We need a small six-axis industrial arm for loading lathes and mills. The buyers are machining firms that run the cells themselves with their own fitters, and pay for every hour it stands still. Plan on 200 a year. It has to carry 5 kg, gripper included, and reach 670 mm from the base axis to the wrist centre. I want at least 300° of turn at the base, 200°/s on the three big axes, 250°/s at the wrist, and parts put back within 0.1 mm. It works in coolant mist and fine chips, so there should be nothing outside for swarf to hang on and nothing moving that a finger can get into. If the control fails and one of the three big axes overruns at full speed, the arm mustn't break.

It bolts to our pedestals: four M10 on 88 x 178 mm, and the base stays within 250 x 250 mm, plugs not counted. The cells are tight, so keep the body under 250 mm wide, and under 40 kg so that two people can lift it. Grippers fit ISO 9409-1-31.5-4-M5. The control cabinet exists: 220 V single-phase, six servo drives, and a cable with a 42-pole size 10B plug (panel opening 66 x 35, screws on 83 x 32) plus a round M16 one for 24 V and signals.

Customers must be able to change any motor or moving cable with hex keys, without taking the arm's links apart, and set it to zero again without measuring gear. We're a machining and assembly shop. At this volume there'll be no permanent moulds for big parts, and one fitter builds each arm.

## Design

## What the load asks of each axis

Stretched level, the flange is 310 + 426 = 736 mm from the shoulder axis, so 5 kg asks for 49 N × 0.736 m = 36 N m. The links add about 50 N m, estimated from their masses, which makes 86.5 N m in all. This sizes J2. J1 carries no weight, but must start and stop the stretched arm.

## Layout: drives on one side, cables on the other

| Choice | Taken | Rejected, and why |
|---|---|---|
| Joints J2, J3, J5 | forks with two cheeks | One cheek puts cables and belt on the same side, so a belt change means pulling cables |
| Motors of J1 to J5 | beside the joint, belted | On the axis, a 119 mm motor behind the J2 gear ends 87 + 119 = 206 mm from the middle; 125 is allowed |
| Reducers | strain-wave | A planetary gear with 3′ of play moves the wrist 0.6 mm at 671 mm |
| Links | hollow castings | Milled from solid, the shoulder alone starts as a 24 kg block of 201 × 156 × 288 mm, and most of it ends as chips |

The right cheek of each fork holds the gear, whose crossed-roller bearing locates the inner link. The left cheek holds a thin ball bearing on a hollow ring, and the cables pass through that. J1 and J4 have no free side, so their cables run through hollow gears, inside plastic tubes that keep them off the fast input shafts.

## Motors and gears against the need

Motors are rated at 3,000 rpm and reach 6,000. Belts take up the rest of the ratio. Motor torque is at the joint, at 70% efficiency.

| Axis | Motor, total ratio | Motor rpm at top speed | Holding load, N m | Gear rated / peak, N m | Motor, continuous, N m |
|---|---|---|---|---|---|
| J1 | 400 W, 107 | 4,660 at 262°/s | none | 63 / 137 | 95 |
| J2 | 400 W, 135 | 5,390 at 240°/s | 86.5 | 87 / 204 | 120 |
| J3 | 200 W, 118 | 5,890 at 300°/s | about 34 | 40 / 82 | 52 |
| J4 | 100 W, 114 | 5,710 at 300°/s | 4.2 from the payload, J5 bent | 22 / 43 | 25 |
| J5 | 100 W, 93 | 4,630 at 300°/s | 4.2 from the payload | 10 / 30 | 21 |
| J6 | 50 W, 100 | 6,000 at 360°/s | none on centre | 5 / 18 | 11 |

The gears set the limits, not the motors. At J2, twelve M4 screws at 5.6 kN hold the housing by friction: 12 × 5.6 × 0.15 × 51 mm = 514 N m, against a peak of 204.

Every motor has a brake and an absolute encoder, so the arm holds when power drops and needs no homing run. J1's motor sits in a closed base. Its 8 mm aluminium plate and four posts, with the air round it, carry the heat out: about 37 W over 2.2 W/K puts it 17 K above the base.

## Tensioning belts

Belted motors sit on slotted plates with 1.5 mm of travel each way. A jack screw pushes J2, J3 and J5, and a draw screw pulls J1 and J4. The plate is then clamped, so the belt's pull doesn't rest on the small screw.

## Catching an overrun

J1 brings an estimated 58 J at top speed. A steel striker under the shoulder meets a steel slider between two polyurethane bars in the base's deck. With the drive cut, one bar stops it in 15 mm: 3.9 kN on average, about 7 at the end. The striker reaches the slider from either side at 171.7°, so one stop serves both directions and leaves 340° of turn.

At J2 the arm's waist meets a polyurethane block in a cast pocket. The pocket takes the thrust and two screws only keep the block in. J3 has an acetal sleeve on an M6 screw. With its centre 100 mm beyond the flange, 0.526 m from J3, the payload alone brings ½ × 5 × (5.24 × 0.526)² = 19 J at 300°/s, or 19 kN on the screw if the sleeve gives 1 mm, so a polyurethane block seated in the castings must replace it, sized for the whole forearm.

## Cables that twist instead of flexing outside

The trunk is clamped with each joint at mid-range and has a slack loop at each. J4 is the worst: 190° in 525 mm, or 362° a metre. The leads are therefore loose, greased single cores and pairs without a jacket. The wrist has its own short harness, two flat leads in a clock spring round J5, so the part that bends most can be changed alone.

## Pieces, materials and processes at 200 a year

| Pieces | Material | Process, and what it asks |
|---|---|---|
| Six links | A356, T6 | Sand cast round cores: mostly 5 mm walls, 1.5° draft, about 2 mm to machine. Cores leave through the openings that covers close |
| Six side covers, two caps | A356 | Sand cast, 3.5 to 4 mm wall, faced at the seam |
| Base plates, cable bracket, J2, J3 and J5 motor plates | steel S235 | Laser cut, the bracket then folded; motor seats bored and tapped |
| J1 and J4 motor plates, posts | aluminium | Cut or turned; they conduct heat |
| Pulleys, wrist ring, J6 adapter | 6061-T6 | Turned; pulley teeth milled |
| Bearing support rings | steel C45 | Turned, bearing seat ground |
| Tool flange | stainless 303 | Turned, seal track ground |
| Striker, slider | steel C45 | Sawn and milled |
| J2 block | polyurethane rubber | Pressed in a small mould |
| Cover gaskets; base gaskets | NBR; foam | Cut from sheet |
| J5 cable drum and cup | PA12 | Printed, tumbled smooth |

Motors, gears, belts, bearings, seals, connectors, clips and screws are bought. So is the prop for repairs, which isn't in the model.

## Building and repairing it

The fitter closes the J1 stop, fits shoulder, upper arm, elbow, forearm and wrist in turn, each with its motor and belt, then the harness, and last the elbow cap and the side covers. Each inner link slides into its fork before the gear enters from the right and the support ring from the left.

Belts and motors of J2, J3 and J5 lie under the right covers, J4's under the rear cap. Without its belt J2 or J3 has no brake and the arm falls, so a telescopic prop comes with it, to be set under the forearm before the belt is slackened. It is made for 500 N: J3's 34 N m, held 100 mm from its axis, press with 340. J4 and J5 lose their brakes likewise, so the gripper comes off first. J6's motor comes out of the front of the wrist with its gear. Backup cells and encoder board come off with the right side panel. Pins, a key or a two-pin gauge set each axis to zero.

## Check against the brief

| Target | Verdict |
|---|---|
| 5 kg | To be tested. J2 has 0.5 N m in hand on estimated masses. With the load's centre 100 mm beyond the flange it needs 91 N m, above the rated 87, so J2's drive is set to allow 100 for good; the gear bears a mean of 140, but wears sooner. J3 then holds 34 + 4.9 = 39 N m against 40, and J5 49 N × 0.185 m = 9.1 N m from the payload alone, against 10; the wrist's own weight has to be added |
| 670 mm reach | Met: 20 + 310 + 341 = 671 |
| 300° at the base | Met: 340° |
| 200 and 250°/s | Met on motor speed: 240 and 300 at the slowest |
| 0.1 mm | To be tested |
| Mist, chips, fingers | Mist and chips: to be tested. Drives and cables are inside, but a gripper's air hose has to run outside, where swarf can hang on it: missed. Can the buyer accept that? Fingers: missed where the arm folds, since the forearm closes to a few millimetres on the upper arm; the cell needs a guard, if the buyer agrees. Missed too under the shoulder, where J1's striker sweeps a gap of about 10 mm: it needs a skirt |
| Overrun | To be tested. J2 backwards is the weak spot: by estimate it stops 0.4° before the castings meet. A drive that still pushes adds 204 N m × 0.075 = 15 J to the 45, and they meet: missed, so they must be cut back there. At J1 it adds 137 N m × 15/81 = 25 J, for which the bars must be resized. Missed at J3: its full stop energy isn't worked out, nor whether a block can take it up in the few millimetres before the forearm meets the upper arm |
| Body under 250 mm | Met: 226 over the shoulder covers |
| Base 250 × 250, M10 pattern | Met: 225 × 202, holes on 88 × 178 |
| 40 kg | To be weighed; estimate 29 |
| Tool flange | Bolts, dowel and 20 mm recess met. The 40 mm rim stands only 2 mm proud, so tools that centre on it may not fit: it must stand further out, unless the buyer's grippers all centre in the recess |
| Cabinet plugs | Met: opening 66 × 35, screws on 83 × 32, and M16 |
| Repair with hex keys, links together | Motors: met at J5, and at J2 and J3 only with the prop. To be tested at J4, whose motor has to pass the cable loop behind it, and at J6, whose motor comes out with gear and tool flange. Missed at J1: the arm must come off its pedestal, and the harness be unclipped from the bottom plate's bracket. The base must grow taller until that motor can drop off its belt and leave at the rear; how far, and how the plugs' leads behind it can be laid aside, has to be worked out. Cables: to be tested. A tie on the trunk in the base would need a cutter, so a clip holds it there, and a long key reaches its screw through the left side panel's opening. On the pedestal the bottom plate can't come off, so the clip has to be tilted in through that opening and closed round the new trunk: to be tested too. The belts of J1 and J4 are slow to change, because the harness passes through them and must be drawn out first |
| Zero without measuring gear | Met: pins at J1, J2, J3 and J5, a 5 mm key at J4, a gauge at J6 |
| Little standstill | Not shown: gear, belt and cable life and repair times have to be worked out |
| No big moulds, one fitter | Moulds: met, links and covers are sand cast. Fitter: his hours for an arm have to be timed |

## Still to change

J3's block, the changes to J1's and J2's stops, the skirt and the taller base aren't in the model below yet. They and the buyer's answers on the air hose, guard and flange rim hold up its release.

design.py (build123d, millimetres) builds the pieces and their assembly, and ends with product, the parts list, where each made piece names the folder of its shop programs. Part 1 of 4:

FILE: design.py
"""Enclosed six-axis industrial arm, 670 mm to the wrist centre, 5 kg payload."""

import math
from collections import namedtuple
from functools import cache

from build123d import *


# ---------------------------------------------------------------- axes
# Links are drawn with x forward, y to the left and z up.
J2 = (20, 405)  # ahead of J1, above the floor
UPPER_ARM = 310
ELBOW_RISE = 30
FOREARM = 340
HAND = 85
J3 = (J2[0], J2[1] + UPPER_ARM)
J4 = (0, ELBOW_RISE)  # y and z in the elbow housing, whose origin is on J3
J5 = (FOREARM, 0)
CENTRE = (0, 0)
J1_TURN, J4_ROLL = 24, -11

# ---------------------------------------------------------------- castings
# The six links are of A356, which a heat treater brings to T6 between foundry and mill
# A running gap is 3.5 between two cast faces, 2 at least at one, and 1 to 1.5 between machined ones.
WALL = 5
COVER_WALL = 3.5
STOCK = 2
PRINT = 22  # how far a core reaches into the sand
DRAFT = math.tan(math.radians(1.5))
GASKET, GASKET_GAP = 1, 0.85  # 1.5 N m on the cover screws gives this squeeze
FOAM, SHIM = 1.5, (4.1, 8, 1)  # gaskets of the base's plates, and the shim that each screw clamps: bore, outside, thickness
BOSS = 11  # round a cover screw
BEVEL = 3.5  # on the inner edges of the cheeks

BASE_R, BASE_REAR, BASE_TOP, NECK_D, NECK_TOP, PANEL_PAD = 82, -134, 178, 146, 186, 84
FOOT_FRONT, FOOT_HALF, FOOT_THICK = 83, 101, 12
SHOULDER_FLOOR, SHOULDER_HALF, SHOULDER_FORK, SHOULDER_CROWN = 188, 78, 51.5, 34
BULGE_AT, BULGE_R, BULGE_TOP, BULGE_FALL, BULGE_EDGE = -30, 118, (40, 302), 41, 18
BULGE_ROOM, BULGE_ROOM_HALF = [(40, 195), (100, 195), (100, 239), (40, 291)], 73
WAIST_HALF, ARM_HALF, ARM_FORK, ARM_CROWN, STOP_RELIEF = 48, 74, 53, 25, 67
ELBOW_HALF, ELBOW_R, ELBOW_REAR, ELBOW_FRONT, CAP_DEPTH = 51, 52, -58, 99.5, 48
FORE_ROOT, FORE_HALF, FORE_FORK, FORE_CROWN, FORE_THROAT = 100.5, 46, 36, 23, 258
FORE_LAND, FORE_LAND_D, LAND_CUT = 35.5, 76, 2.5  # faced rings on the inside of the cheeks, between which the wrist runs
WRIST_HALF, WRIST_R, WRIST_NECK, WRIST_FRONT, WRIST_REAR, WRIST_CAP_DEPTH = 34, 47, 33.5, 55, -50, 22

# Side outlines. A row is x and z at the cover's seam, x and z at the edge of its flat face, and how lean (1) or full (0) the flank between them is.
SHOULDER_SIDE = [
    (-5, 188, -14, 253, 0), (30, 188, -2, 258, 0), (53, 190, 5, 262, 0.3), (61, 204, 9, 268, 0.9), (61, 240, 14, 280, 1), (61, 283, 24, 300, 1),
    (65, 321, 40, 328, 0.8), (77, 354, 55, 358, 0.4), (87, 380, 66, 383, 0.1), (91, 408, 70, 407, 0), (82, 441, 63, 430, 0), (56, 467, 45, 447, 0),
    (20, 476, 20, 453, 0), (-15, 467, -4, 447, 0), (-41, 441, -20, 428, 0), (-51, 406, -29, 400, 0), (-50, 373, -35, 372, 0), (-56, 344, -44, 347, 0),
    (-71, 320, -56, 324, 0), (-87, 301, -64, 304, 0.5), (-91, 278, -66, 282, 0.9), (-91, 251, -65, 263, 0.9), (-86, 225, -59, 250, 0.7),
    (-69, 201, -48, 246, 0.2), (-41, 190, -32, 248, 0)]
ARM_SIDE = [
    (-24, 499, -24, 518, 0), (3, 506, -3, 522, 0), (22, 516, 8, 529, 0), (28, 537, 11, 548, 0), (30, 572, 12, 577, 0), (38, 610, 18, 612, 0),
    (51, 645, 29, 649, 0), (68, 673, 46, 681, 0), (81, 700, 59, 705, 0), (82, 728, 63, 726, 0), (70, 754, 57, 744, 0), (47, 772, 42, 756, 0),
    (18, 778, 22, 759, 0), (-12, 771, 1, 752, 0), (-38, 751, -15, 736, 0), (-61, 716, -32, 706, 0), (-78, 673, -48, 668, 0), (-90, 631, -60, 630, 0),
    (-93, 595, -64, 595, 0), (-88, 558, -62, 560, 0), (-75, 526, -56, 534, 0), (-59, 510, -48, 523, 0), (-43, 500, -38, 517, 0)]
FORE_SIDE = [
    (225, -40, 225, -19, 0), (265, -43, 267, -24, 0), (305, -47, 305, -29, 0), (339, -49, 335, -31, 0), (365, -42, 352, -25, 0), (383, -24, 361, -14, 0),
    (389, 0, 364, 0, 0), (382, 24, 361, 14, 0), (364, 42, 352, 24, 0), (339, 48, 335, 28, 0), (305, 50, 305, 28, 0), (265, 51, 265, 29, 0),
    (220, 52, 220, 31, 0), (180, 54, 182, 34, 0), (151, 54, 159, 35, 0.2), (136, 47, 148, 31, 0.7), (123, 24, 144, 19, 1), (116, 0, 143, 5, 1),
    (122, -22, 144, -6, 1), (134, -42, 148, -14, 0.7), (153, -47, 161, -17, 0.2), (186, -42, 189, -18, 0)]
# A cover's flank: share of its height, and share of the way from seam to face where it is full and where it is lean.
FLANK = [(0, 0, 0), (0.16, 0.015, 0.1), (0.32, 0.06, 0.21), (0.48, 0.17, 0.35), (0.64, 0.35, 0.5), (0.8, 0.58, 0.68), (0.93, 0.81, 0.86), (1, 1, 1)]
# The upper arm's waist from the side, and how its edges round off: y, inset. Its front leans back, so that the folded forearm can roll right round.
WAIST = [(20, 345), (50, 353), (72, 375), (80, 404), (76, 436), (66, 473), (53, 512), (37, 552), (32, 588), (27, 620), (-5, 642), (-48, 650),
         (-82, 640), (-95, 617), (-97, 590), (-91, 556), (-78, 524), (-64, 494), (-53, 464), (-45, 433), (-40, 404), (-32, 375), (-10, 353)]
WAIST_PAD = [0, 0, 0, 1, 4, 5, 3, 0, 0, 0, 0, 0, 0, 0, 0, 0, 0, 2, 5, 5, 1, 0, 0]  # what the wall gains at each point, where it meets the J2 buffer
WAIST_EDGE = [(0, 0), (12, 0.35), (24, 0.8), (35, 1.3), (42, 2.6), (46, 5), (WAIST_HALF, 9)]
# The flare from the waist to the wide part: its width at each row of ARM_SIDE, and the share that is left at each y.
FLARE = [30, 24, 15, 6, 0, 0, 0, 0, 0, 0, 0, 0, 0, 0, 0, 0, 0, 0, 0, 0, 0, 0, 13]
FLARE_EDGE = [(38, 1.16), (44, 0.72), (51, 0.36), (59, 0.12), (67, 0.02), (ARM_HALF + STOCK, 0)]
# The forearm's root in the middle plane, for rows 14 to 20 of FORE_SIDE.
FORE_NOSE = [(140, 55), (116, 51), (108, 27), (107, 0), (108, -26), (116, -49), (146, -49)]
# The forearm's root and the wrist's tail along x: half width, top, bottom, and how square the section is (2: an ellipse).
FORE_ROWS = [(FORE_ROOT - 4, 52, 52, 52, 2), (106, 49.5, 52, 52, 2), (114, 45.7, 52, 51.5, 2.3), (124, 45, 52.5, 51, 3), (136, 44.5, 53, 49.5, 4.2), (148, 44, 53, 47, 5), (162, 41, 48, 39, 5)]
WRIST_ROWS = [(WRIST_REAR - 4, 30.5, 31.5, 31.5, 2.9), (-38, 32, 36, 36, 2.9), (-20, 33, 40.5, 40.5, 2.9), (-2, 32, 42, 42, 2.9)]
# The elbow housing along x: its belly's z and radius.
ELBOW_ROWS = [(ELBOW_REAR - 5, -69, 41), (-30, -70, 42), (0, -71, 42), (28, -71, 42), (52, -69, 40), (72, -62, 38), (86, -47, 40), (95, -29, 48), (ELBOW_FRONT + 4, -21, 51)]

# The gaps of the forks: x, z and corner radius; the forearm's is x, y. Their floors meet the cheeks without a blend
SADDLE, SADDLE_REAR, SADDLE_SLOPE = 325, -38, 28  # the flat round the J2 buffer, where it ends, and how it falls from there
SADDLE_FALL = math.tan(math.radians(SADDLE_SLOPE))
SHOULDER_GAP = [(125, 209), (125, 420, 60), (60, 500, 60), (-30, 500, 60), (-110, 380), (-110, 266), (-99, 266), (SADDLE_REAR - 49, SADDLE - 49 * SADDLE_FALL, 30), (SADDLE_REAR, SADDLE, 20), (12, SADDLE, 10)]
ARM_GAP = [(58, 518), (112, 690), (112, 760, 40), (60, 804, 40), (-40, 804, 40), (-120, 680), (-120, 578), (-104, 578), (-92, 611, 22), (-44, 620, 14), (-8, 600, 70), (18, 600, 12)]
FORE_GAP = [(FORE_THROAT, -FORE_FORK, 24), (420, -FORE_FORK), (420, FORE_FORK), (FORE_THROAT, FORE_FORK, 24)]
STOP_TRACK, STOP_TRACK_R = (199, 180, 160, 140), 72  # angles about J3
SHOULDER_HUB_D, SHOULDER_HUB_TOP, FORE_ROOT_WALL = 132, 228, 130
# The walls that carry the crosswise motors: outline, and their two faces. The shoulder has one on each side, from the J1 hub up into the cheek, which takes J2's torque in shear
MOTOR_WALL = {2: ((-99, 180, 99, 350), 55.5, 61.5), 3: ((-99, 492, 45, 628), 55, 60.5), 5: ((182, -60, 285, 60), 31, 36.5)}
# Ribs through which the shoulder's thick places are fed as it freezes: from the buffer's pocket to both cheeks, and between the lower motor pads
POCKET_RIB, POCKET_RIB_D, PAD_RIB = (16, 312), 12, (10, 4.5)  # the last: width and height
WEB_WINDOW = (-74, 238, 36, 298)  # in the shoulder's left wall, for the harness and a hand
CREASE_AT, CREASE_ANGLE, CREASE_FALL = (-14, 322), -67, 4.5  # across the shoulder cover's face
# The swell on the rear of the forearm's cover, whose crease sweeps down past the dimple. A row is x and z at its foot and at its top.
SWELL = [(189, -17, 189, -13), (225, -18, 225, -14), (265, -22, 252, -16), (295, -25, 266, -16), (300, -13, 265, -10), (277, 9, 247, 3), (250, 24, 228, 14),
         (220, 29, 208, 22), (184, 32, 182, 27), (161, 32, 163, 27), (149, 24, 153, 21), (145, 5, 149, 5), (149, -11, 153, -8), (163, -16, 164, -12)]
SWELL_RISE = 2
SHOULDER_LUG_PLAN, SHOULDER_LUG_SIDE = [(-122, 0, 8), (-55, -24), (-55, 24)], (-110, 189, -50, 201)
BASE_EDGE, FOOT_EDGE = 4, 2  # round the top of the base and of its foot
ELBOW_HUB = [(0, 20), (56, 20), (51, 42), (47, ELBOW_HALF + STOCK), (0, ELBOW_HALF + STOCK)]  # radius, y
CHIN_SIDE, CHIN_HALF, CHIN_HOLE = [(66, -62, 3), (91, -60, 4), (97, -30, 3), (66, -30)], 11, (15, -27)
FOOT_PLAN = [(-62, -76), (-30, -FOOT_HALF, 10), (FOOT_FRONT, -FOOT_HALF, 10), (FOOT_FRONT + 3, 0), (FOOT_FRONT, FOOT_HALF, 10), (-30, FOOT_HALF, 10), (-62, 76)]
NAME_PAD, NAME_PAD_HALF = [(60, 4), (BASE_R + 2, 4), (BASE_R + 2, 88, 3), (60, 88)], 24  # flat on the front
FOOT_RIB, FOOT_HOLES = [(-6, 4), (56, 4), (50, 22, 4), (0, 22, 4)], [(4, 7), (46, 7)]

# Cover screws: x, z, and the height of the seat above the seam.
SHOULDER_SCREWS = [(54, 461, 15), (-36, 437, 15), (79, 376, 15), (-49, 347, 18), (-85, 255, 7), (53, 198, 4), (-29, 195, 10), (56, 297, 4)]
ARM_SCREWS = [(43, 767, 12), (-36, 744, 10), (74, 697, 10), (-74, 667, 10), (36, 624, 12), (-87, 608, 10), (23, 565, 12), (-25, 505, 12)]
FORE_SCREWS = [(147, 47, 9.5), (125, 0, 5.5), (146, -41.6, 5.5), (262, 45.5, 9.5), (262, -37, 9.5), (361, 37.5, 9.5), (361, -37.5, 9.5)]
CAP_SCREWS = [(24, 68.5, 12), (-24, 68.5, 12), (28, -47, 13), (-28, -47, 13)]  # y, z
WRIST_CAP_SCREWS = [(-20, -21, 7), (20, 21, 7)]
COVER_THREAD, COVER_DEPTH = 4, {"shoulder": 11, "arm": 11, "forearm": 6.8, "cap": 11, "wrist cap": 10}
ZERO_PIN, ARM_LUG, FORE_LUG = 6, (76, 673), (376, -40)  # holes for the zeroing pins
ARM_LUG_SIDE = [(50, 662), (79, 664, 9), (88, 676, 9), (78, 712), (50, 712)]  # blends into the cheek
J2_PIN, J2_PIN_D, J2_PIN_BOSS = (J2[0], J2[1] + 58), 5, 70  # under the left cover, closed by a set screw
J4_NOTCH = (5, 5, 6)  # width, depth and length of an open keyway on top of elbow and forearm: at zero a 5 mm pin or key drops into both
WRIST_MARK, WRIST_MARK_FROM, WRIST_MARK_FLOOR = 2, 46, 32.5  # a groove along the left of neck and adapter
ELBOW_LUG = (ARM_LUG[0] - J3[0], ARM_LUG[1] - J3[1])
WRIST_LUG, WRIST_LUG_SIDE = (FORE_LUG[0] - FOREARM, FORE_LUG[1]), [(20, -18), (35, -51, 6), (47, -42, 6), (40, -18)]
SHOULDER_LUG, STOP_AT, EYE_AT, FORE_EYE, DIMPLE = (-99, 0), (88, 7), (44, 0), (122, 0), (267, 2)
SADDLE_PLUG, CHEEK_PLUG = (SADDLE_REAR - 10, 40, SADDLE - 11 * SADDLE_FALL), (-61, 632)  # small holes, each closed by a set screw
EYE_THREAD, GUIDE_THREAD = (8, 13), (5, 7)  # size and depth in the top bosses: for an eye bolt on the elbow, for a hose guide on the forearm

# ---------------------------------------------------------------- end stops
# J1: at 171.7 degrees each way a steel striker, let into the shoulder's front, meets the nose of a steel slider. This lies in a channel across the base's deck,
# under a lid and between two bars of polyurethane, 60 Shore D. The stretched arm with its payload brings 58 J at top speed: one bar gives 15 mm, at 7 kN.
# The noses then bear 250 MPa, the channel's end 39, and no screw is in shear
J1_STOP_R, J1_STOP_STROKE = 81, 17
J1_SLIDER, J1_SLIDER_NOSE, J1_SLIDER_PLAY = (24, 44, 22), 12, 0.25
J1_BUFFER, J1_BUFFER_SQUEEZE = (15, 42, 12), 0.3  # it fills three fifths of the channel, and has the rest to bulge into
J1_CHANNEL_FLOOR, J1_CHANNEL_UNDER = 164.5, 160.5
J1_LID_SEAT = J1_CHANNEL_FLOOR + J1_BUFFER[2]
J1_LID, J1_LID_THICK, J1_LID_SCREWS = (-107, -68, -54, 68), 4, [(x, y) for x in (-99, -62) for y in (-54, -16, 16, 54)]
STRIKER, STRIKER_NOSE, STRIKER_DEPTH, STRIKER_DROP = (62, -20, 84, 20), (75, -5, 84, 5), 8, 6  # how far it lies in the shoulder, and how far its nose hangs under it
STRIKER_SCREWS, STRIKER_WEB = [(71, -12), (71, 12)], 2.8
# J2: at 146.5 and -90.5 degrees the upper arm's waist meets a block of polyurethane rubber, 95 Shore A. A cast pocket in the saddle takes its thrust, and two screws keep it in.
# The block and the arm's own spring take the 45 J of top speed with payload, at 19 kN and 5 mm: the arm stops at 149.5 and -94.8 degrees, before the castings meet at 152 and -95.2.
BUFFER_HALF, BUFFER_FLOOR, BUFFER_WALL = 30, 313, 9  # pocket
BUFFER_SEAT = [(-30, BUFFER_FLOOR), (2, BUFFER_FLOOR), (25, 291), (40, 306)]
BUFFER_SIDE = [*BUFFER_SEAT, (-3, 340.5, 6), (BUFFER_SEAT[0][0], 334, 1)]
BUFFER_SCREWS, BUFFER_BUSH = [(-2, -19), (-2, 19)], (4.3, 7, 6)  # bore, outside, length; takes the screw's force off the rubber
BUFFER_GRIP = 0.3  # on the bush's diameter

# ---------------------------------------------------------------- threads and fits
# Cap screws are of class 12.9. All screws but those of covers, panels and earth are set with threadlocker, which also seals the through holes
# The gears' screws take 2 N m (M3, 3.3 kN) and 4.5 N m (M4, 5.6 kN). In T6 their threads strip at 5.3 and 12 kN at the least, and the heads press with 250 of the 380 MPa allowed.
Thread = namedtuple("Thread", "pitch clear head key")
THREAD = {3: Thread(0.5, 3.4, 5.5, 2.5), 4: Thread(0.7, 4.5, 7, 3), 5: Thread(0.8, 5.5, 8.5, 4), 6: Thread(1, 6.6, 10, 5), 8: Thread(1.25, 9, 13, 6)}
FIT = 0.04  # comes off every spigot
PRESS = 0.02  # m5, ground, under the bearings' inner rings
SEAL_PRESS, SEAL_LIP = 0.3, 0.6  # on the diameter: a shaft seal in its seat, and its lip on the shaft
LEAD_IN = 0.5
KEY_PLAY = 0.06  # a hub's keyway is D10 to DIN 6885, and slides over the motor's h9 key; a screw then clamps the hub
WASHER = {3: (3.2, 9, 1), 4: (4.3, 12, 1.6)}  # DIN 7349, hardened: bore, outside, thickness. Over the motor plates' slots they press with 75 MPa at most

# ---------------------------------------------------------------- drives
# Strain-wave units of the silk-hat kind: the simple unit with its crossed-roller bearing, which its maker closes to order with two end covers.
# Each cover holds a thin sealed ball bearing (bore, outside, width) for the input shaft, and these take the belt's pull. Diameters and hole circles are the catalogue's; lengths are rounded
Gear = namedtuple("Gear", "size d flange circle count out_d out_length out_circle out_count screw shaft bore stub_circle stub_count cover bearing")
GEAR_25 = Gear(25, 110, 26.5, 102, 12, 85, 18, 77, 16, 4, 38, 29, 33.5, 6, 4, (40, 50, 6))
GEAR_20 = Gear(20, 90, 20, 84, 12, 70, 15, 62, 16, 3, 30, 21, 25.5, 6, 2.5, (30, 37, 4))
GEAR_17 = Gear(17, 80, 18, 74, 12, 60, 12, 54, 20, 3, 30, 19, 25, 4, 2.5, (30, 37, 4))
GEAR_14 = Gear(14, 70, 15, 64, 8, 50, 11, 44, 12, 3, 20, 0, 13, 3, 2.5, (20, 27, 4))
GEAR_LIP = 1  # of an end cover, behind its bearing
# AC servo motors with brake, encoder and oil seal: 3,000 rpm rated, 6,000 at most, 3.5 times the rated torque at the peak.
Motor = namedtuple("Motor", "watts square corner length spigot circle screw flange shaft shaft_length key brake encoder")
MOTOR_400 = Motor(400, 60, 7, 119, 50, 70, 5, 7, 14, 30, 5, 27, 23)
MOTOR_200 = MOTOR_400._replace(watts=200, length=100)
MOTOR_100 = Motor(100, 40, 4, 88, 30, 46, 3, 5, 8, 25, 3, 24, 18)
MOTOR_50 = MOTOR_100._replace(watts=50, length=76)
# HTD belts and their pulleys. A groove has a round root, flanks that open by `flare` degrees, and rounded tips (ISO 13050, H5M and H3M).
Belt = namedtuple("Belt", "pitch width face pitch_line depth root flare tip back rim")
HTD_5, HTD_3 = Belt(5, 9, 11, 0.57, 2.2, 1.6, 6, 0.5, 1.6, 2), Belt(3, 6, 7, 0.38, 1.3, 0.95, 10, 0.3, 1.2, 1.6)
Stage = namedtuple("Stage", "gear ratio motor belt small large motor_at")
STAGE = {
    1: Stage(GEAR_25, 80, MOTOR_400, HTD_5, 24, 32, (-70, 0)),
    2: Stage(GEAR_25, 100, MOTOR_400, HTD_5, 24, 32, (-44, 264)),
    3: Stage(GEAR_20, 100, MOTOR_200, HTD_5, 24, 28, (-35, 559.5)),
    4: Stage(GEAR_17, 80, MOTOR_100, HTD_3, 28, 40, (0, -30)),
    5: Stage(GEAR_14, 80, MOTOR_100, HTD_3, 28, 32, (220, 0))}
PULLEY_PILOT = {5: 3, 3: 1.5}  # by the belt's pitch
PULLEY_HUB = {60: (28, 7), 40: (18, 7)}  # by the motor's frame: diameter, and distance from the motor's face

# A fork: the gear's seat, the floor of the cheeks' pockets, the inside of the hub's right wall, the motor's face, the
# hub's recess for the support ring, the bearing's inner face, bore, outside and width, and the ring's sizes. All from the middle plane.
# The gear's crossed rollers locate the inner link. The ball bearing floats in a plain H7 bore, which is bored in line with the gear's seat.
Fork = namedtuple("Fork", "axis inner rim seat floor hub hub_wall access motor_face first ring_at bearing_at bearing seal web bore ring_circle ring_screw")
FORK = {
    2: Fork(J2, SHOULDER_FORK, SHOULDER_HALF, 60.5, 57.5, WAIST_HALF, 34.5, 8, 69, 18, 46.5, 53, (70, 90, 10), (95, 6), 6, 38, 53, 4),
    3: Fork(J3, ARM_FORK, ARM_HALF, 60, 59, ELBOW_HALF, 38, 7.5, 62, 25, 49, 55, (55, 72, 9), (78, 5), 5, 30, 41, 3),
    5: Fork(J5, FORE_LAND, FORE_HALF, 40.5, 40, WRIST_HALF, 25, 6, 38, 0, 32.5, 37, (45, 55, 6), (58, 4), 5, 20, 30, 3)}
RING_FLANGE, RING_WALL, RING_LIP, RING_PLAY = 3.5, 3.5, 3, 0.6  # the play lets the bearing centre the ring before its screws are tightened
SNAP_RING, SNAP_GROOVE = (1.5, 2.3), (1.6, 0.75)  # type SW: along the axis, and across it
# Motor plates: thickness, half width, and the slotted ears about the motor, with the gear toward +y.
Plate = namedtuple("Plate", "thick half ears screw ear_r block")
PLATE_60 = Plate(5, 33, [(20, 39), (-20, 39), (20, -39)], 4, 6.5, 44)
PLATE_40 = Plate(3, 22, [(17, 28), (-17, 28), (12, -28)], 3, 5.5, 33)
# J1's plate and posts are of aluminium and set on heat paste: 1.8 W/K into the base, and 0.4 through the air. At its rated torque the motor loses 37 W with its brake, and runs 17 K above the base.
PLATE_J1 = Plate(8, 33, [(42, 24), (-42, 24), (-42, -44), (42, -44)], 4, 8, 0)
PLATE_J4 = Plate(5, 22, [(26, 32), (-26, 32)], 4, 5, 0)  # of aluminium, like its posts: they lead the motor's heat into the housing, 0.55 W/K
SLOT_TRAVEL = 1.5  # each way; a jack screw tensions the belts of J2, J3 and J5, and a draw screw those of J1 and J4
MOTOR_ROOM = 2  # round a crosswise motor at either end of its slots, in a window that is milled in one set-up with the plate's threads
BLOCK_SIZE, BLOCK_PITCH, JACK_HEIGHT, JACK_LENGTH = (20, 9, 7), 13, 2.7, 16
J1_BLOCK, DRAW_BAR, J1_POST_D, J1_POST_FLATS = -39, (92, 6, 10), 16, 14  # J1's block rides on the plate, and is drawn toward a bar behind the rear posts through the connector window
J4_TAB, J4_DRAW_SEAT, J4_POST_D = (6, 27), 64.5, 14  # J4's plate is drawn down by a tab (half width, length), from a seat under the elbow

J1_SEAT, J1_DECK, J1_MOTOR_FACE, J1_POST, J1_POST_SEAT = 192, 165, 128, 30, 173
J4_SEAT, J4_WALL, J4_MOTOR_FACE, J4_POST, J4_POST_SEAT = 104, 85, 53, 25, 90
POST_END = {1: (J1_POST_D, J1_MOTOR_FACE + PLATE_J1.thick + J1_POST), 4: (J4_POST_D, J4_MOTOR_FACE + PLATE_J4.thick + J4_POST)}  # diameter, and where it meets the casting
TUBE = {1: (26, 23, 54, 80.5), 4: (17.5, 14.5, 38, 56)}  # outside, bore, flange, length
TUBE_FLANGE, TUBE_NOSE = 2, 7
SHAFT_HOLE = {1: 52, 4: 38}

# J6 lies along x from the wrist centre. Its gear is a short cup unit of size 14
J6_MOTOR_FACE, J6_GEAR_REAR, J6_GEAR_SEAT, J6_ADAPTER_END, J6_GEAR_END, J6_OUTPUT, RING_END = 41, 50, 57, 63, 73, 75, 83
J6_GEAR_D, J6_GEAR_SPIGOT, J6_GEAR_CIRCLE, J6_PILOT, RING_D, RING_CIRCLE, RING_SEAT, J6_SEAL = 55, 41, 48, 54, 68, 60, 79.5, (47, 4)
J6_HUB_FLOOR = 2  # of the wave generator: a screw draws it onto the end of the motor's shaft
FLANGE_D, FLANGE_CIRCLE, FLANGE_RECESS, FLANGE_PILOT, FLANGE_SEAT = 40, 31.5, 20, 14, 81.5  # holes, dowel and recess of ISO 9409-1-31.5-4-M5. The face lies almost flush with the wrist ring: tools centre in the recess, not on the rim
FLANGE_SCREW_CIRCLE, FLANGE_PIN, FLANGE_PIN_SIZE = 32, (0, -16), (3, 8)  # eight screws and a dowel tie the flange to the gear; the dowel is pressed half way into the loose flange, and slides into the gear
J6_PIN = (0, 30)  # in the wrist ring: at zero a gauge with two pins joins it to the flange's dowel hole

# ---------------------------------------------------------------- base fittings
FLOOR_BOLTS = [(x, y) for x in (-20, 68) for y in (-89, 89)]  # for M10
FLOOR_DOWELS = [(24, -90), (24, 90)]
REAR_PLATE, REAR_WINDOW, REAR_THICK = (-78, 3, 78, 176), (-60, 20, 60, 158), 4
REAR_SCREWS = [(y, z) for y in (-68, 68) for z in (13, 90, 167)] + [(0, 13), (0, 167)]
PANEL, PANEL_WINDOW, PANEL_THICK = (-133, 84, 0, 175), (-116, 94, -18, 163), 2
PANEL_PAD_SIDE = (BASE_REAR - 1, PANEL[1] - 1, PANEL[2] + 2, BASE_TOP - 2)  # it is milled flush with the rear face
PANEL_SCREWS = [(x, z) for x in (-124, -8) for z in (91, 160)]
BOTTOM_RECESS, BOTTOM_DEPTH, BOTTOM_THICK = [(-129, -67, 16), (62, -67, 45), (62, 67, 45), (-129, 67, 16)], 6, 3  # set on liquid sealant
BOTTOM_WINDOW = [(-123, -55, 6), (50, -55, 33), (50, 55, 33), (-123, 55, 6)]
BOTTOM_SCREWS = [(x, y) for x in (-100, 5) for y in (-61, 61)] + [(56, 0)]
BAR_AT, BAR_SIZE, BAR_PITCH = -116, (14, 140, 7), 124  # covers the rear post screws
LUG_THICK, LUG_LENGTH, EARTH_WASHER = 0.8, 16, (4.3, 8, 0.5)
CONNECTOR_Z, CONNECTOR_HOLES, CONNECTOR_WINDOW = 115, (41.5, 16), (33, 17.5)  # heavy-duty connector, size 10B
CONNECTOR_PIN = 1.6  # the arm has the pins, in a shroud, and the cabinet's live cable the sockets
SIGNAL_Z, SIGNAL_D = 52, 16
# Board and cells stand on the inside of the right side panel, and come out with it. The board's y points down.
BOARD_AT, BOARD_SIZE, BOARD_THICK, BOARD_LIFT, BOARD_HOLES = (-67, 128.5), (92, 60), 1.6, 6, (42, 26)
BOARD_ENCODER_PLUGS = [(x, y) for y in (-14, -2, 10) for x in (17, 36)]  # about the board's middle
BOARD_SIGNAL_PLUG, BOARD_CELL_PLUGS = (1.5, -2), [(3, 25), (17, 25)]
CELL_D, CELL_LENGTH, CELLS_X = 14.5, 50.5, -23.5  # ER14505
TIE_WIDTH, TIE_THICK, TIE_HOLE, TIES_Y = 3.6, 1, 4.3, 14
BRACKET_SIZE, BRACKET_THICK, BRACKET_SCREWS = (24, 22, 100), 4, [(-6, 16), (6, 16)]  # holds the harness under J1
BRACKET_TURN = 10  # about J1, so that a straight key reaches the clip's screw through the left panel's window
# Each link has a rubber-lined clip as wide as the packed bundle, and every lead passes it before it goes to that link's motor
# A clip: its link, the side that its screw comes from, where the harness runs, its direction in degrees, its height on that side, and the bore.
Clip = namedtuple("Clip", "link up at heading height bore")
CLIP = {
    "shoulder": Clip("shoulder", "+Y", (-22, 345), 235, 87, 16), "upper arm": Clip("upper arm", "+Y", (-22, 595), 315, 82, 14), "elbow": Clip("elbow", "-X", (21, 42), 315, 55.5, 12),
    "forearm": Clip("forearm", "+Y", (212, 28), 0, 45, 10), "loop": Clip("forearm", "+Y", (290, 31), 180, 51.5, 8)}
CLIP_THICK, CLIP_WIDTH, PAD_D = 1.5, 12, 12
# The wrist has a harness of its own, from two plugs under the forearm's left cover to the J6 motor's sockets. Its two flat leads stand on edge in a clock spring:
# two turns, about 295 long, between a drum on the wrist and a cup on the forearm. They lie on the cup after 150 degrees, and on the drum, at 10 times their thickness, after 170
FLAT_LEAD, SPRING_TURNS = (8, 1.6), 2
DRUM_D, DRUM_BORE, CUP_D, CUP_WALL, CUP_FLOOR, CUP_TOP, CUP_PLAY = 30, 24, 66, 1.5, 1.2, 57.2, 0.4
CUP_SCREWS, CUP_TAIL = [(-43, 2), (-43, -18)], [(-48, -23, 4), (-22, -23), (-22, 7), (-48, 7, 4)]  # from J5
CUP_TAIL_THICK = 3
GLAND_SLOTS = (2.5, 5.5)  # the split grommet in J5's support ring grips both leads, on the wrist's side of their spring
# The two plugs differ in poles, pitch and shell, so that neither fits the other's socket: size, and place
INLINE = {"In-line plug": ((25, 10, 8), (256, 33.5)), "Encoder plug": ((18, 9, 6), (256, 25))}
# Earth points: a faced pad with a screw of its own, a toothed washer and a lug. The side, the place, the seat, and the way that the lug points
Earth = namedtuple("Earth", "up at seat turn")
EARTH = {"base": Earth("-Z", (43, -29), -14, 180), "shoulder": Earth("+Y", (46, 334), 65, 270), "upper arm": Earth("+Y", (6, 640), 67, 270),
         "elbow": Earth("-X", (-37, 20), 48, 90), "forearm": Earth("+Y", (165, -32), 40.5, 90)}
EARTH_TAB = (36, -60, 62, -20)


# ================================================================ drawing aids
def way(up):
    return Vector(*[float(up[0] + "1") * (up[1] == k) for k in "XYZ"])


def opposite(up):
    return {"+": "-", "-": "+"}[up[0]] + up[1]


def spot(up, at, h):
    """The point h along the side `up`, at the other two coordinates `at`."""
    a, b = at[:2]
    return Vector({"X": (0, a, b), "Y": (a, 0, b), "Z": (a, b, 0)}[up[1]]) + way(up) * h


def level(up, at, h):
    return Plane(spot(up, at, h), (0, 1, 0) if up[1] == "X" else (1, 0, 0), way(up))


def polar(at, r, angle):
    return (at[0] + r * math.cos(math.radians(angle)), at[1] + r * math.sin(math.radians(angle)))


def bolts(at, circle, count, first=0):
    return [polar(at, circle / 2, first + 360 * k / count) for k in range(count)]


def shifted(at, points):
    return [(at[0] + a, at[1] + b) for a, b in points]


def corners(a, b):
    return [(a, b), (-a, b), (-a, -b), (a, -b)]


def spun(up, at, profile):
    """A solid of revolution from (radius, height) points."""
    place = level(up, at, 0)
    section = Face(Wire.make_polygon([place.from_local_coords((r, 0, h)) for r, h in profile]))
    return Solid.revolve(section, 360, Axis(place.origin, place.z_dir))


def rod(up, at, d, h0, h1, taper=0):
    """A cylinder from h0 to h1, or a cone that loses `taper` a side for each mm."""
    if taper:
        return spun(up, at, [(0, h0), (d / 2, h0), (d / 2 - taper * abs(h1 - h0), h1), (0, h1)])
    return Solid.make_cylinder(d / 2, abs(h1 - h0), level(up, at, min(h0, h1)))


def shape(up, points, h):
    """A closed outline of (a, b) corners or (a, b, radius) round corners."""
    edges, ends = [], []
    for before, here, after in zip(points[-1:] + points[:-1], points, points[1:] + points[:1]):
        p, r = spot(up, here, h), here[2] if len(here) > 2 else 0
        u, v = ((spot(up, other, h) - p).normalized() for other in (before, after))
        half = math.radians(u.get_angle(v)) / 2
        ends.append((p + u * (r / math.tan(half)), p + (u + v).normalized() * (r / math.sin(half) - r), p + v * (r / math.tan(half)), r))
    for (a, m, b, r), following in zip(ends, ends[1:] + ends[:1]):
        edges += [Edge.make_three_point_arc(a, m, b)] if r else []
        edges += [Edge.make_line(b, following[0])] if (b - following[0]).length > 1e-6 else []
    return Wire(edges)


def rect(a0, b0, a1, b1, r=0):
    return [(a0, b0, r), (a1, b0, r), (a1, b1, r), (a0, b1, r)]


def prism(up, points, h0, h1):
    return Solid.extrude(Face(shape(up, points, h0)), way(up) * (h1 - h0))


def lobe(up, at, toward, h0, h1):
    """A pad round `at`, which runs on into the wall that lies at the angle `toward`."""
    r, far = PAD_D / 2, polar(at, 16, toward)
    return prism(up, [(*polar(p, r * math.sqrt(2), toward + a), r - 0.5) for p, a in ((at, 135), (at, 225), (far, 315), (far, 45))], h0, h1)


def grown(points, d):
    """A counter-clockwise outline of corners, d further out."""
    out = []
    for before, here, after in zip(points[-1:] + points[:-1], points, points[1:] + points[:1]):
        u, v = (Vector(*here[:2]) - Vector(*before[:2])).normalized(), (Vector(*after[:2]) - Vector(*here[:2])).normalized()
        move = Vector(u.Y + v.Y, -u.X - v.X) * (d / (1 + u.dot(v)))
        r = here[2] if len(here) > 2 else 0
        out.append((here[0] + move.X, here[1] + move.Y, r and max(r + d * math.copysign(1, u.cross(v).Z), 0.5)))
    return out


def drafted(points, half):
    """A pad across the parting plane, which narrows toward both sides."""
    sections = [shape("+Y", grown(points, d), y) for y, d in ((-half, 0), (0, half * DRAFT), (half, 0))]
    return Solid.make_loft(sections, ruled=True)


def inset(points, d):
    """A counter-clockwise smooth outline moved inward by d, one number or one for each point."""
    out = []
    for k, (before, here, after) in enumerate(zip(points[-1:] + points[:-1], points, points[1:] + points[:1])):
        u, v = (Vector(*here[:2]) - Vector(*before[:2])), (Vector(*after[:2]) - Vector(*here[:2]))
        along = (u / u.length**2 + v / v.length**2).normalized() * (d[k] if isinstance(d, list) else d)
        out.append((here[0] - along.Y, here[1] + along.X))
    return out


def curve(up, points, h, stretch=4):
    """A closed smooth outline, in stretches of so many points, or in one."""
    count, spots = len(points), [spot(up, p, h) for p in points]
    if not stretch:
        return Wire([Edge.make_spline(spots, periodic=True, parameters=list(range(count + 1)))])
    slopes = [Vector()] * count
    for _ in range(24):
        slopes = [((spots[(k + 1) % count] - spots[k - 1]) * 3 - slopes[(k + 1) % count] - slopes[k - 1]) / 4 for k in range(count)]
    stretches = [[k % count for k in range(first, min(first + stretch, count) + 1)] for first in range(0, count, stretch)]
    return Wire([Edge.make_spline([spots[k] for k in s], [slopes[s[0]], slopes[s[-1]]], parameters=list(range(len(s))), scale=False) for s in stretches])


def evened(levels, count=17):
    """Levels at even steps, on curves that never overshoot the given ones."""
    flat = [[h, *(v for p in points for v in p[:2])] for h, points in levels]
    steps = [math.hypot(b[0] - a[0], math.dist(a[1:], b[1:]) / math.sqrt(len(a) / 2)) for a, b in zip(flat, flat[1:])]
    rates = [[(v - u) / step for u, v in zip(a, b)] for a, b, step in zip(flat, flat[1:], steps)]
    slopes = [rates[0], *([2 * p * q / (p + q) if p * q > 0 else 0 for p, q in zip(a, b)] for a, b in zip(rates, rates[1:])), rates[-1]]
    out = []
    for i in range(count):
        s, k = i * sum(steps) / (count - 1), 0
        while k < len(steps) - 1 and s > steps[k]:
            s, k = s - steps[k], k + 1
        t, step = s / steps[k], steps[k]
        row = [(1 + 2 * t) * (1 - t) ** 2 * a + t * (1 - t) ** 2 * step * p + t * t * (3 - 2 * t) * b + t * t * (t - 1) * step * q for a, b, p, q in zip(flat[k], flat[k + 1], slopes[k], slopes[k + 1])]
        out.append((row[0], list(zip(row[1::2], row[2::2]))))
    return out


def lofted(up, levels, stretch=4):
    """A smooth solid through (height, outline) levels."""
    if len(levels) > 4:
        levels = evened(levels)
    return Solid.make_loft([curve(up, points, h, stretch) for h, points in levels])


def both(half):
    return half.fuse(half.mirror(Plane.XZ))


def seam(rows):
    return [row[:2] for row in rows]


# ================================================================ outer forms
def flank(rows, crown):
    """The levels of a cover's outside, from its seam at 0 to its flat face."""
    return [(crown * h, [(x + (fx - x) * (full + (lean - full) * k), z + (fz - z) * (full + (lean - full) * k)) for x, z, fx, fz, k in rows]) for h, full, lean in FLANK]


def lining(levels, wall):
    """The levels of the room that lies one wall inside those given."""
    out = []
    for k, (h, points) in enumerate(levels):
        (h0, below), (h1, above) = levels[max(k - 1, 0)], levels[min(k + 1, len(levels) - 1)]
        drop, depths = wall * (h / levels[-1][0]) ** 1.5, []
        for p, q, a, b in zip(points, inset(points, 1), below, above):
            slope = math.atan2((b[0] - a[0]) * (q[0] - p[0]) + (b[1] - a[1]) * (q[1] - p[1]), h1 - h0)
            depths.append((wall - drop * math.sin(slope)) / math.cos(slope))
        out.append((h - drop, inset(points, depths)))
    return out


def with_skirt(levels, depth):
    """The levels carried on below the seam, as stock for facing it."""
    return [(-depth, inset(levels[0][1], -depth / 5)), *levels]


def egg(belly, r):
    """The elbow housing's section: a barrel round J4 over a narrower belly."""
    low = (0, belly + r)
    lean = math.degrees(math.asin(min((ELBOW_R - r) / max(ELBOW_RISE - low[1], 1), 0.25)))
    under = [polar(low, r, a) for a in (-90, -65, -40)]
    over = [polar(J4, ELBOW_R, a) for a in (2, 31, 60, 90)]
    apart = 8 * max(1 - (ELBOW_RISE - low[1]) / 40, 0)  # at the round front
    a, b = polar(low, r, -lean - 6 - apart), polar(J4, ELBOW_R, -lean - 6 + apart)
    side = [*under, ((a[0] * 6 + b[0]) / 7, (a[1] * 6 + b[1]) / 7 - 1), ((a[0] + b[0] * 3) / 4 + 0.5, (a[1] + b[1] * 3) / 4 + 1), *over]
    points = side + [(-y, z) for y, z in side[-2:0:-1]]
    return [(y * (ELBOW_HALF - 0.6) / ELBOW_R, z) for y, z in points]


def squircle(half, top, bottom, power):
    """A section between an ellipse and a rectangle."""
    points = []
    for c, s in (polar(CENTRE, 1, a) for a in range(-90, 270, 15)):
        r = (abs(c) ** power + abs(s) ** power) ** (-1 / power)
        points.append((half * r * c, (top if s > 0 else bottom) * r * s))
    return points


def dome(section, depth, wall=0):
    """The levels of a rounded cap on a section, or of its inside."""
    ys, zs = zip(*section)
    middle, high, start = (max(zs) + min(zs)) / 2, (max(zs) - min(zs)) / 2, math.sin(math.radians(3))
    return [((depth - wall) * (rise - start) / (1 - start), [(y * size * (1 - wall / max(ys)), middle + (z - middle) * size * (1 - wall / high)) for y, z in section])
            for size, rise in (polar(CENTRE, 1, a) for a in (3, 14, 26, 38, 50, 61, 71, 79, 85))]


@cache
def shoulder_form():
    side, top = seam(SHOULDER_SIDE), SHOULDER_HALF + STOCK

    def bulge(y):
        x, (back, high), draft = BULGE_AT + math.sqrt(BULGE_R**2 - y**2), BULGE_TOP, (top - y) * DRAFT
        low = SHOULDER_FLOOR - 2.5 - draft
        return shape("+Y", [(back, low), (x, low), (x, high + draft - (x - back) * math.tan(math.radians(BULGE_FALL)), BULGE_EDGE), (back, high + draft)], y)

    with BuildPart() as form:
        add(both(lofted("+Y", [(0, inset(side, -SHOULDER_HALF * DRAFT)), (top, inset(side, STOCK * DRAFT))])))
        add(both(Solid.make_loft([bulge(k * (top - 4) / 6) for k in range(7)])))  # the round front
        add(rod("+Z", CENTRE, SHOULDER_HUB_D, 160, 215) & drafted(rect(-80, SHOULDER_FLOOR - 3.5, 80, 210), 70))  # hub round the J1 gear
        add(prism("+Z", SHOULDER_LUG_PLAN, 180, 210) & drafted(rect(*SHOULDER_LUG_SIDE), 25))  # zeroing lug
    return form.part


@cache
def arm_form():
    side = seam(ARM_SIDE)
    with BuildPart() as form:
        add(both(lofted("+Y", [(y, inset(WAIST, d)) for y, d in WAIST_EDGE])))
        for up in ("+Y", "-Y"):
            add(lofted(up, [(y, inset(side, [-(ARM_HALF - y) * DRAFT - f * share for f in FLARE])) for y, share in FLARE_EDGE]))
        add(Solid.make_loft([shape("+Y", grown(ARM_LUG_SIDE, d), y) for y, d in ((50, 0.6), (ARM_HALF + STOCK - 0.3, 0))]))  # zeroing lug
    return form.part


@cache
def elbow_form():
    with BuildPart() as form:
        add(lofted("+X", [(x, egg(belly, r)) for x, belly, r in ELBOW_ROWS]))
        for side in ("+Y", "-Y"):
            add(spun(side, CENTRE, ELBOW_HUB))  # J3 hub
        add(drafted(CHIN_SIDE, CHIN_HALF))  # chin
        add(rod("+Y", ELBOW_LUG, 18, 20, ELBOW_HALF + STOCK, DRAFT))
        add(rod("-Y", STOP_AT, 20, 30, ELBOW_HALF + STOCK, DRAFT))
        add(rod("+Z", EYE_AT, 14, ELBOW_RISE + ELBOW_R - 8, ELBOW_RISE + ELBOW_R + 4, 0.1))
        add(drafted(rect(ELBOW_REAR - STOCK, -100, ELBOW_FRONT + STOCK, 100), 54), mode=Mode.INTERSECT)
    return form.part


@cache
def forearm_form():
    side, top = seam(FORE_SIDE), FORE_HALF + STOCK
    middle = inset(side, -FORE_HALF * DRAFT)
    middle[14:21] = FORE_NOSE
    def between(y, share):
        nose = [share if 14 <= k <= 20 else y / FORE_HALF for k in range(len(side))]
        return y, [(a[0] + (b[0] - a[0]) * s, a[1] + (b[1] - a[1]) * s) for a, b, s in zip(middle, side, nose)]
    with BuildPart() as form:
        add(both(lofted("+Y", [between(0, 0), between(16, 0.17), between(32, 0.54), between(top, 1.07)])))
        add(lofted("+X", [(x, squircle(*row)) for x, *row in FORE_ROWS], 6) & drafted(rect(FORE_ROOT - STOCK, -60, 170, 60), 58))
        add(rod("+Y", FORE_LUG, 16, 30, top, DRAFT))  # zeroing lug
        add(rod("+Z", FORE_EYE, 18, ELBOW_R - 6, ELBOW_R + 4, 0.1))
    return form.part


def forearm_gap():
    return prism("+Z", FORE_GAP, -90, 90) & drafted(rect(240, -72, 412, 74, 10), 40)


@cache
def wrist_form():
    top = WRIST_HALF + STOCK
    with BuildPart() as form:
        with BuildSketch(Plane.XY):
            with BuildLine():
                ThreePointArc((WRIST_R - 10, -top), (WRIST_R, 0), (WRIST_R - 10, top))
                Polyline((WRIST_R - 10, top), (0, top), (0, -top), (WRIST_R - 10, -top))
            make_face()
        revolve(axis=Axis.Y)
        add(spun("+X", CENTRE, [(0, 10), (WRIST_NECK, 10), (WRIST_NECK, WRIST_FRONT + 5), (0, WRIST_FRONT + 5)]))
        add(lofted("+X", [(x, squircle(*row)) for x, *row in WRIST_ROWS], 6))  # tail round the motor
        add(drafted(rect(WRIST_REAR - STOCK, -60, WRIST_FRONT + STOCK, 60), 40), mode=Mode.INTERSECT)
        add(Solid.make_loft([shape("+Y", grown(WRIST_LUG_SIDE, d), y) for y, d in ((23, 0.3), (WRIST_HALF - 1, 0))]))  # zeroing lug
    return form.part

@cache
def base_form():
    plan = [(BASE_REAR - 10, 3 - BASE_R), (BASE_R, 3 - BASE_R, BASE_R - 3), (BASE_R, BASE_R - 3, BASE_R - 3), (BASE_REAR - 10, BASE_R - 3)]
    side = rect(BASE_REAR - 1.5, -1.5, 100, NECK_TOP + 1)
    with BuildPart() as foot:
        add(prism("+Z", FOOT_PLAN, -10, 30) & drafted(rect(-80, -20, 100, FOOT_THICK), FOOT_HALF + 1))
        fillet([e for e in edges() if e.center().Z > FOOT_THICK - 1 and abs(e.center().Y) > 1 and e.center().X > FOOT_PLAN[0][0] + 1], FOOT_EDGE)
    with BuildPart() as form:
        add(prism("+Z", plan, -10, BASE_TOP + 4) & drafted(rect(-160, -20, 100, BASE_TOP - 0.5), BASE_R))
        fillet([e for e in edges() if e.center().Z > BASE_TOP - 1 and abs(e.center().Y) > 1 and e.center().X > BASE_REAR], BASE_EDGE)
        add(rod("+Z", CENTRE, NECK_D, 150, 200))  # neck under the shoulder
        add(drafted(NAME_PAD, NAME_PAD_HALF))
        add(foot.part)
        add(drafted(FOOT_RIB, FOOT_HALF - 4))  # rib between the bolts
        add(drafted(rect(*PANEL_PAD_SIDE, 4), PANEL_PAD + STOCK))  # pads for the side panels
        add(drafted(side, FOOT_HALF + 2), mode=Mode.INTERSECT)
        for up in ("+Y", "-Y"):  # room for the spanner over the rear bolts
            add(Solid.make_loft([shape(up, [(-34 - d, 16 - d / 3, 3), (-7 + d, 16 - d / 3, 3), (-11 + d, 72 + d, 6), (-30 - d, 72 + d, 6)], y) for y, d in ((75.5, 0), (83, 4))]), mode=Mode.SUBTRACT)
    return form.part


# ================================================================ machined features
# `up` is the side that the tool comes from; heights are measured along it.
Faced = namedtuple("Faced", "name up area top floor")
Pocket = namedtuple("Pocket", "name up outline top floor open", defaults=[0])  # open: how far inside the outline the casting is already open
Bored = namedtuple("Bored", "name up points d top floor cored fit", defaults=[0, False])
Drilled = namedtuple("Drilled", "name up points d top floor kind", defaults=["through"])  # through, flat, reamed or countersunk
RUN_OUT, SHORT_RUN_OUT = 3, 1.6  # pitches that the drill goes beyond the tap; the short one is for through holes, and where a blind one would leave too thin a floor
Tapped = namedtuple("Tapped", "name up points d top depth through run_out", defaults=[False, RUN_OUT])
Backfaced = namedtuple("Backfaced", "name up at d floor under hole")  # a face beyond a wall, reached through a hole
Slotted = namedtuple("Slotted", "name up ends d top floor")  # one straight pass of an end mill
Island = namedtuple("Island", "name up outline top floor reach")  # what stays when an end mill clears so far round it
OVERCUT = 3  # a cut starts this far above its nominal top


def tap_depth(f):
    return f.depth + 2.1 * THREAD[f.d].pitch * f.through


def drill_depth(f):
    return tap_depth(f) + (SHORT_RUN_OUT if f.through else f.run_out) * THREAD[f.d].pitch


def removed(f):
    """The metal that a feature takes away."""
    if isinstance(f, Faced):
        return [prism(f.up, rect(*f.area), f.floor, f.top + OVERCUT)]
    if isinstance(f, Pocket):
        return [prism(f.up, f.outline, f.floor, f.top + OVERCUT)]
    if isinstance(f, Island):
        return [prism(f.up, grown(f.outline, f.reach), f.floor, f.top + OVERCUT).cut(prism(f.up, f.outline, f.floor, f.top + OVERCUT))]
    if isinstance(f, Backfaced):
        return [rod(f.up, f.at, f.d, f.under, f.floor)]
    r, over = f.d / 2, f.top + OVERCUT
    if isinstance(f, Slotted):
        a, b = zip(*f.ends)
        return [prism(f.up, rect(min(a) - r, min(b) - r, max(a) + r, max(b) + r, r - 0.01), f.floor, over)]
    if isinstance(f, Tapped):
        core, end, low = r - THREAD[f.d].pitch / 2, f.top - tap_depth(f), f.top - drill_depth(f)
        profile = [(0, low - core * 0.36), (core, low), (core, end), (r, end), (r, f.top + 1), (0, f.top + 1)]
    elif isinstance(f, Bored) and f.fit:
        profile = [(0, f.floor), (r, f.floor), (r, f.top - LEAD_IN), (r + 2 * LEAD_IN, f.top + LEAD_IN), (0, f.top + LEAD_IN)]
    elif isinstance(f, Drilled) and f.kind == "countersunk":
        profile = [(0, f.floor), (r, f.floor), (r, f.top - r), (f.d + OVERCUT, over), (0, over)]
    else:
        profile = [(0, f.floor), (r, f.floor), (r, over), (0, over)]
    return [spun(f.up, at, profile) for at in f.points]


def machine(features):
    """Cuts the features from the piece that is being built."""
    for kinds in ((Faced,), (Pocket, Island, Backfaced, Slotted), (Bored,), (Drilled,), (Tapped,)):
        if tools := [tool for f in features if isinstance(f, kinds) for tool in removed(f)]:
            add(tools, mode=Mode.SUBTRACT, clean=False)


def threads(features):
    """The tapped holes among the features, as the product lists them."""
    return [{"male": False, "d": f.d, "pitch": THREAD[f.d].pitch, "from": spot(f.up, at, f.top), "to": spot(f.up, at, f.top - f.depth)} for f in features if isinstance(f, Tapped) for at in f.points]


def gear_screws(g, at, first=15):
    return bolts(at, g.circle, g.count, first)


def output_screws(g, at):
    return bolts(at, g.out_circle, g.out_count, 180 / g.out_count)


def ring_screws(fork, at):
    return bolts(at, fork.ring_circle, 4, 45)


def on_plate(joint, points):
    """Points of a motor plate, in the coordinates of the casting that carries it."""
    lay = {1: lambda a, b: (b, a), 2: lambda a, b: (a, b), 3: lambda a, b: (a, b), 4: lambda a, b: (a, b), 5: lambda a, b: (b, -a)}[joint]
    return shifted(STAGE[joint].motor_at, [lay(*p) for p in points])


def plate_of(joint):
    return {1: PLATE_J1, 2: PLATE_60._replace(ears=[(a, -b) for a, b in PLATE_60.ears]), 3: PLATE_60, 4: PLATE_J4, 5: PLATE_40}[joint]


def block_screws(joint):
    return on_plate(joint, [(side * BLOCK_PITCH / 2, plate_of(joint).block) for side in (-1, 1)])


def motor_window(joint):
    motor, (x, z) = STAGE[joint].motor, STAGE[joint].motor_at
    wide, high = (motor.square / 2 + MOTOR_ROOM + SLOT_TRAVEL * slides for slides in (joint == 5, joint != 5))
    return rect(x - wide, z - high, x + wide, z + high, motor.corner + MOTOR_ROOM)


def centred(at, a, b, r=0):
    return rect(at[0] - a / 2, at[1] - b / 2, at[0] + a / 2, at[1] + b / 2, r)


def zeroing_notch(up, at, face):
    width, depth, length = J4_NOTCH
    return Pocket("zeroing notch", up, centred((at[0], at[1] + ELBOW_R), width, 2 * depth, width / 2 - 0.01), face, face - length)


def clip_screw(clip):
    return polar(clip.at, clip.bore / 2 + CLIP_THICK + 5, clip.heading + 90)


def clip_seat(clip):
    return clip.height - clip.bore / 2 - CLIP_THICK


def harness_features(link):
    """The seats and threads of a link's cable clips and of its earth point."""
    pads = [("cable clip", c.up, clip_screw(c), clip_seat(c)) for c in CLIP.values() if c.link == link] + [("earth lug", *EARTH[link][:3])]
    return [f for name, up, at, seat in pads for f in (Bored(f"pad for the {name}", up, [at], PAD_D + 3, seat + (8 if link == "base" else STOCK), seat), Tapped(f"screw of the {name}", up, [at], 4, seat, 8))]


def seal_way(joint):
    """The bore of the shoulder on which the seal stops. The boring head passes it on its way to the bearing's seat."""
    return FORK[joint].bearing[1]


def fork_features(joint, screws, depth, area, run_out=RUN_OUT):
    """Both cheeks of a fork: cover faces, the gear's seat and the motor's pads on the right, the bearing's seat on the left."""
    k, g, plate = FORK[joint], STAGE[joint].gear, plate_of(joint)
    pad, cored = k.motor_face + STOCK - 0.5, seal_way(joint) - 2 * STOCK
    return [
        *(Faced("cover face", up, area, k.rim + STOCK, k.rim) for up in ("-Y", "+Y")),
        *(Tapped("cover screws", up, screws, COVER_THREAD, k.rim, depth, run_out=run_out) for up in ("-Y", "+Y")),
        Bored("gear seat", "-Y", [k.axis], g.d, k.seat + 3, k.seat, cored, True),
        Bored("seal seat", "-Y", [k.axis], k.seal[0], k.seat, k.seat - k.seal[1], cored, True),
        Bored("way for the gear's output", "-Y", [k.axis], seal_way(joint), k.seat - k.seal[1], k.inner - 2, cored),
        Tapped("gear screws", "-Y", gear_screws(g, k.axis, k.first), g.screw, k.seat, k.seat - k.inner, True),
        Pocket("window for the motor", "-Y", motor_window(joint), pad, MOTOR_WALL[joint][1] - STOCK, STOCK),
        Bored("motor pads", "-Y", on_plate(joint, plate.ears), 16, pad, k.motor_face),
        Bored("pad for the tension block", "-Y", on_plate(joint, [(0, plate.block)]), 25, pad, k.motor_face),
        Tapped("motor plate screws", "-Y", on_plate(joint, plate.ears), plate.screw, k.motor_face, 8, True),
        Tapped("tension block screws", "-Y", block_screws(joint), 3, k.motor_face, 8, True),
        Bored("bearing seat", "+Y", [k.axis], k.bearing[1], k.bearing_at + k.bearing[2], k.inner - 2, k.bearing[1] - 2 * STOCK, True),
        *harness_features({2: "shoulder", 3: "upper arm", 5: "forearm"}[joint])]


def hub_features(joint, at, cored):
    """The inner link's hub: the gear's output on the right, the support ring on the left. The output screws go in through holes in the left wall, which the ring's flange closes."""
    k, g = FORK[joint], STAGE[joint].gear
    face = k.seat - g.out_length
    return [
        Bored("recess for the gear's output", "-Y", [at], g.out_d, k.hub, face, cored, True),
        Drilled("output screws", "-Y", output_screws(g, at), THREAD[g.screw].clear, face, k.hub_wall - 3),
        Bored("recess for the support ring", "+Y", [at], k.bearing[1], k.hub, k.ring_at, cored),
        Bored("cable way", "+Y", [at], k.bore, k.ring_at, k.ring_at - 13, cored),
        Drilled("access to the output screws, and their seats", "+Y", output_screws(g, at), k.access, k.hub, -k.hub_wall, "flat"),
        Tapped("support ring screws", "+Y", ring_screws(k, at), k.ring_screw, k.ring_at, 9 if joint == 2 else 11, True)]


def carrier_features(joint, up, face, wall_end):
    """The turning link of J1 or J4 carries the gear's flange and the cable tube."""
    g, floor = STAGE[joint].gear, -({1: J1_SEAT, 4: J4_SEAT}[joint] + STAGE[joint].gear.flange)
    return [
        Bored("gear seat", up, [CENTRE], g.d, -face, floor, 0, True),
        Bored("seat of the cable tube", up, [CENTRE], TUBE[joint][2] + 0.2, floor, floor - TUBE_FLANGE, TUBE[joint][1]),
        Tapped("gear screws", up, gear_screws(g, CENTRE), g.screw, floor, wall_end + floor, True)]


def stator_features(joint, up, at, face, seat, wall, post_seat, posts, hole):
    """The fixed link of J1 or J4 holds the gear's inner ring, and the motor on posts."""
    g = STAGE[joint].gear
    floor, (post_d, post_end) = seat - g.out_length, POST_END[joint]
    return [
        Bored("recess for the gear's inner ring", up, [at], g.out_d, face, floor, hole - 2 * STOCK, True),
        Bored("way for the input shaft", up, [at], hole, floor, wall - 3, hole - 2 * STOCK),
        Backfaced("seat of the output screws", up, at, g.out_circle + THREAD[g.screw].head + 1, wall, wall - 3, hole),
        Drilled("output screws", up, output_screws(g, at), THREAD[g.screw].clear, floor, wall - 1),
        Drilled("heads of the post screws", up, posts, 8, face, post_seat, "flat"),
        Drilled("post screws", up, posts, THREAD[4].clear, post_seat, wall - 3),
        Drilled("seats of the posts", opposite(up), posts, post_d + 1, STOCK + 1 - post_end, -post_end, "flat")]


J1_CHANNEL = centred((-J1_STOP_R, 0), J1_SLIDER[0] + 2 * J1_SLIDER_PLAY, J1_SLIDER[1] + 2 * (J1_BUFFER[1] - J1_BUFFER_SQUEEZE), 4.5)
BASE_FEATURES = [
    Faced("underside", "-Z", (-145, -110, 95, 110), 4, 0),
    Pocket("recess for the bottom plate", "-Z", BOTTOM_RECESS, 0, -BOTTOM_DEPTH, 12),
    Tapped("bottom plate screws", "-Z", BOTTOM_SCREWS, 4, -BOTTOM_DEPTH, 7, run_out=SHORT_RUN_OUT),
    Drilled("floor bolts", "-Z", FLOOR_BOLTS, 11, 0, -FOOT_THICK - 2),
    Drilled("floor dowels", "-Z", FLOOR_DOWELS, 6, 0, -24, "reamed"),
    Faced("neck", "+Z", (-90, -90, 90, 90), NECK_TOP + 4, NECK_TOP),
    Pocket("seat of the zero bar", "+Z", rect(BAR_AT - 9, -90, BAR_AT + 9, 90, 6), BASE_TOP + 3, BASE_TOP - 1),
    *stator_features(1, "+Z", CENTRE, NECK_TOP, J1_SEAT, J1_DECK, J1_POST_SEAT, on_plate(1, PLATE_J1.ears), SHAFT_HOLE[1]),
    Tapped("zero bar screws", "+Z", [(BAR_AT, side * BAR_PITCH / 2) for side in (-1, 1)], 4, BASE_TOP - 1, 8, True),
    Drilled("zeroing hole", "+Z", [SHOULDER_LUG], ZERO_PIN, J1_LID_SEAT, J1_LID_SEAT - 7, "flat"),
    Faced("rear face", "-X", (-90, -5, 90, 185), 4 - BASE_REAR, -BASE_REAR),
    Tapped("connector plate screws", "-X", REAR_SCREWS, 4, -BASE_REAR, 8, run_out=SHORT_RUN_OUT),
    Pocket("seat of the J1 stop's lid", "+Z", grown(rect(*J1_LID, 6), 0.5), NECK_TOP, J1_LID_SEAT),
    Pocket("channel of the J1 stop", "+Z", J1_CHANNEL, J1_LID_SEAT, J1_CHANNEL_FLOOR),
    Tapped("lid screws", "+Z", J1_LID_SCREWS, 4, J1_LID_SEAT, 9),
    *harness_features("base"),
    *(Faced("panel pad", up, (-145, 78, 12, 185), PANEL_PAD + STOCK, PANEL_PAD) for up in ("-Y", "+Y")),
    *(Tapped("panel screws", up, PANEL_SCREWS, 4, PANEL_PAD, 7) for up in ("-Y", "+Y")),
    *(Tapped("holes for the transport brackets", up, FOOT_HOLES, 5, FOOT_HALF, 7) for up in ("-Y", "+Y"))]
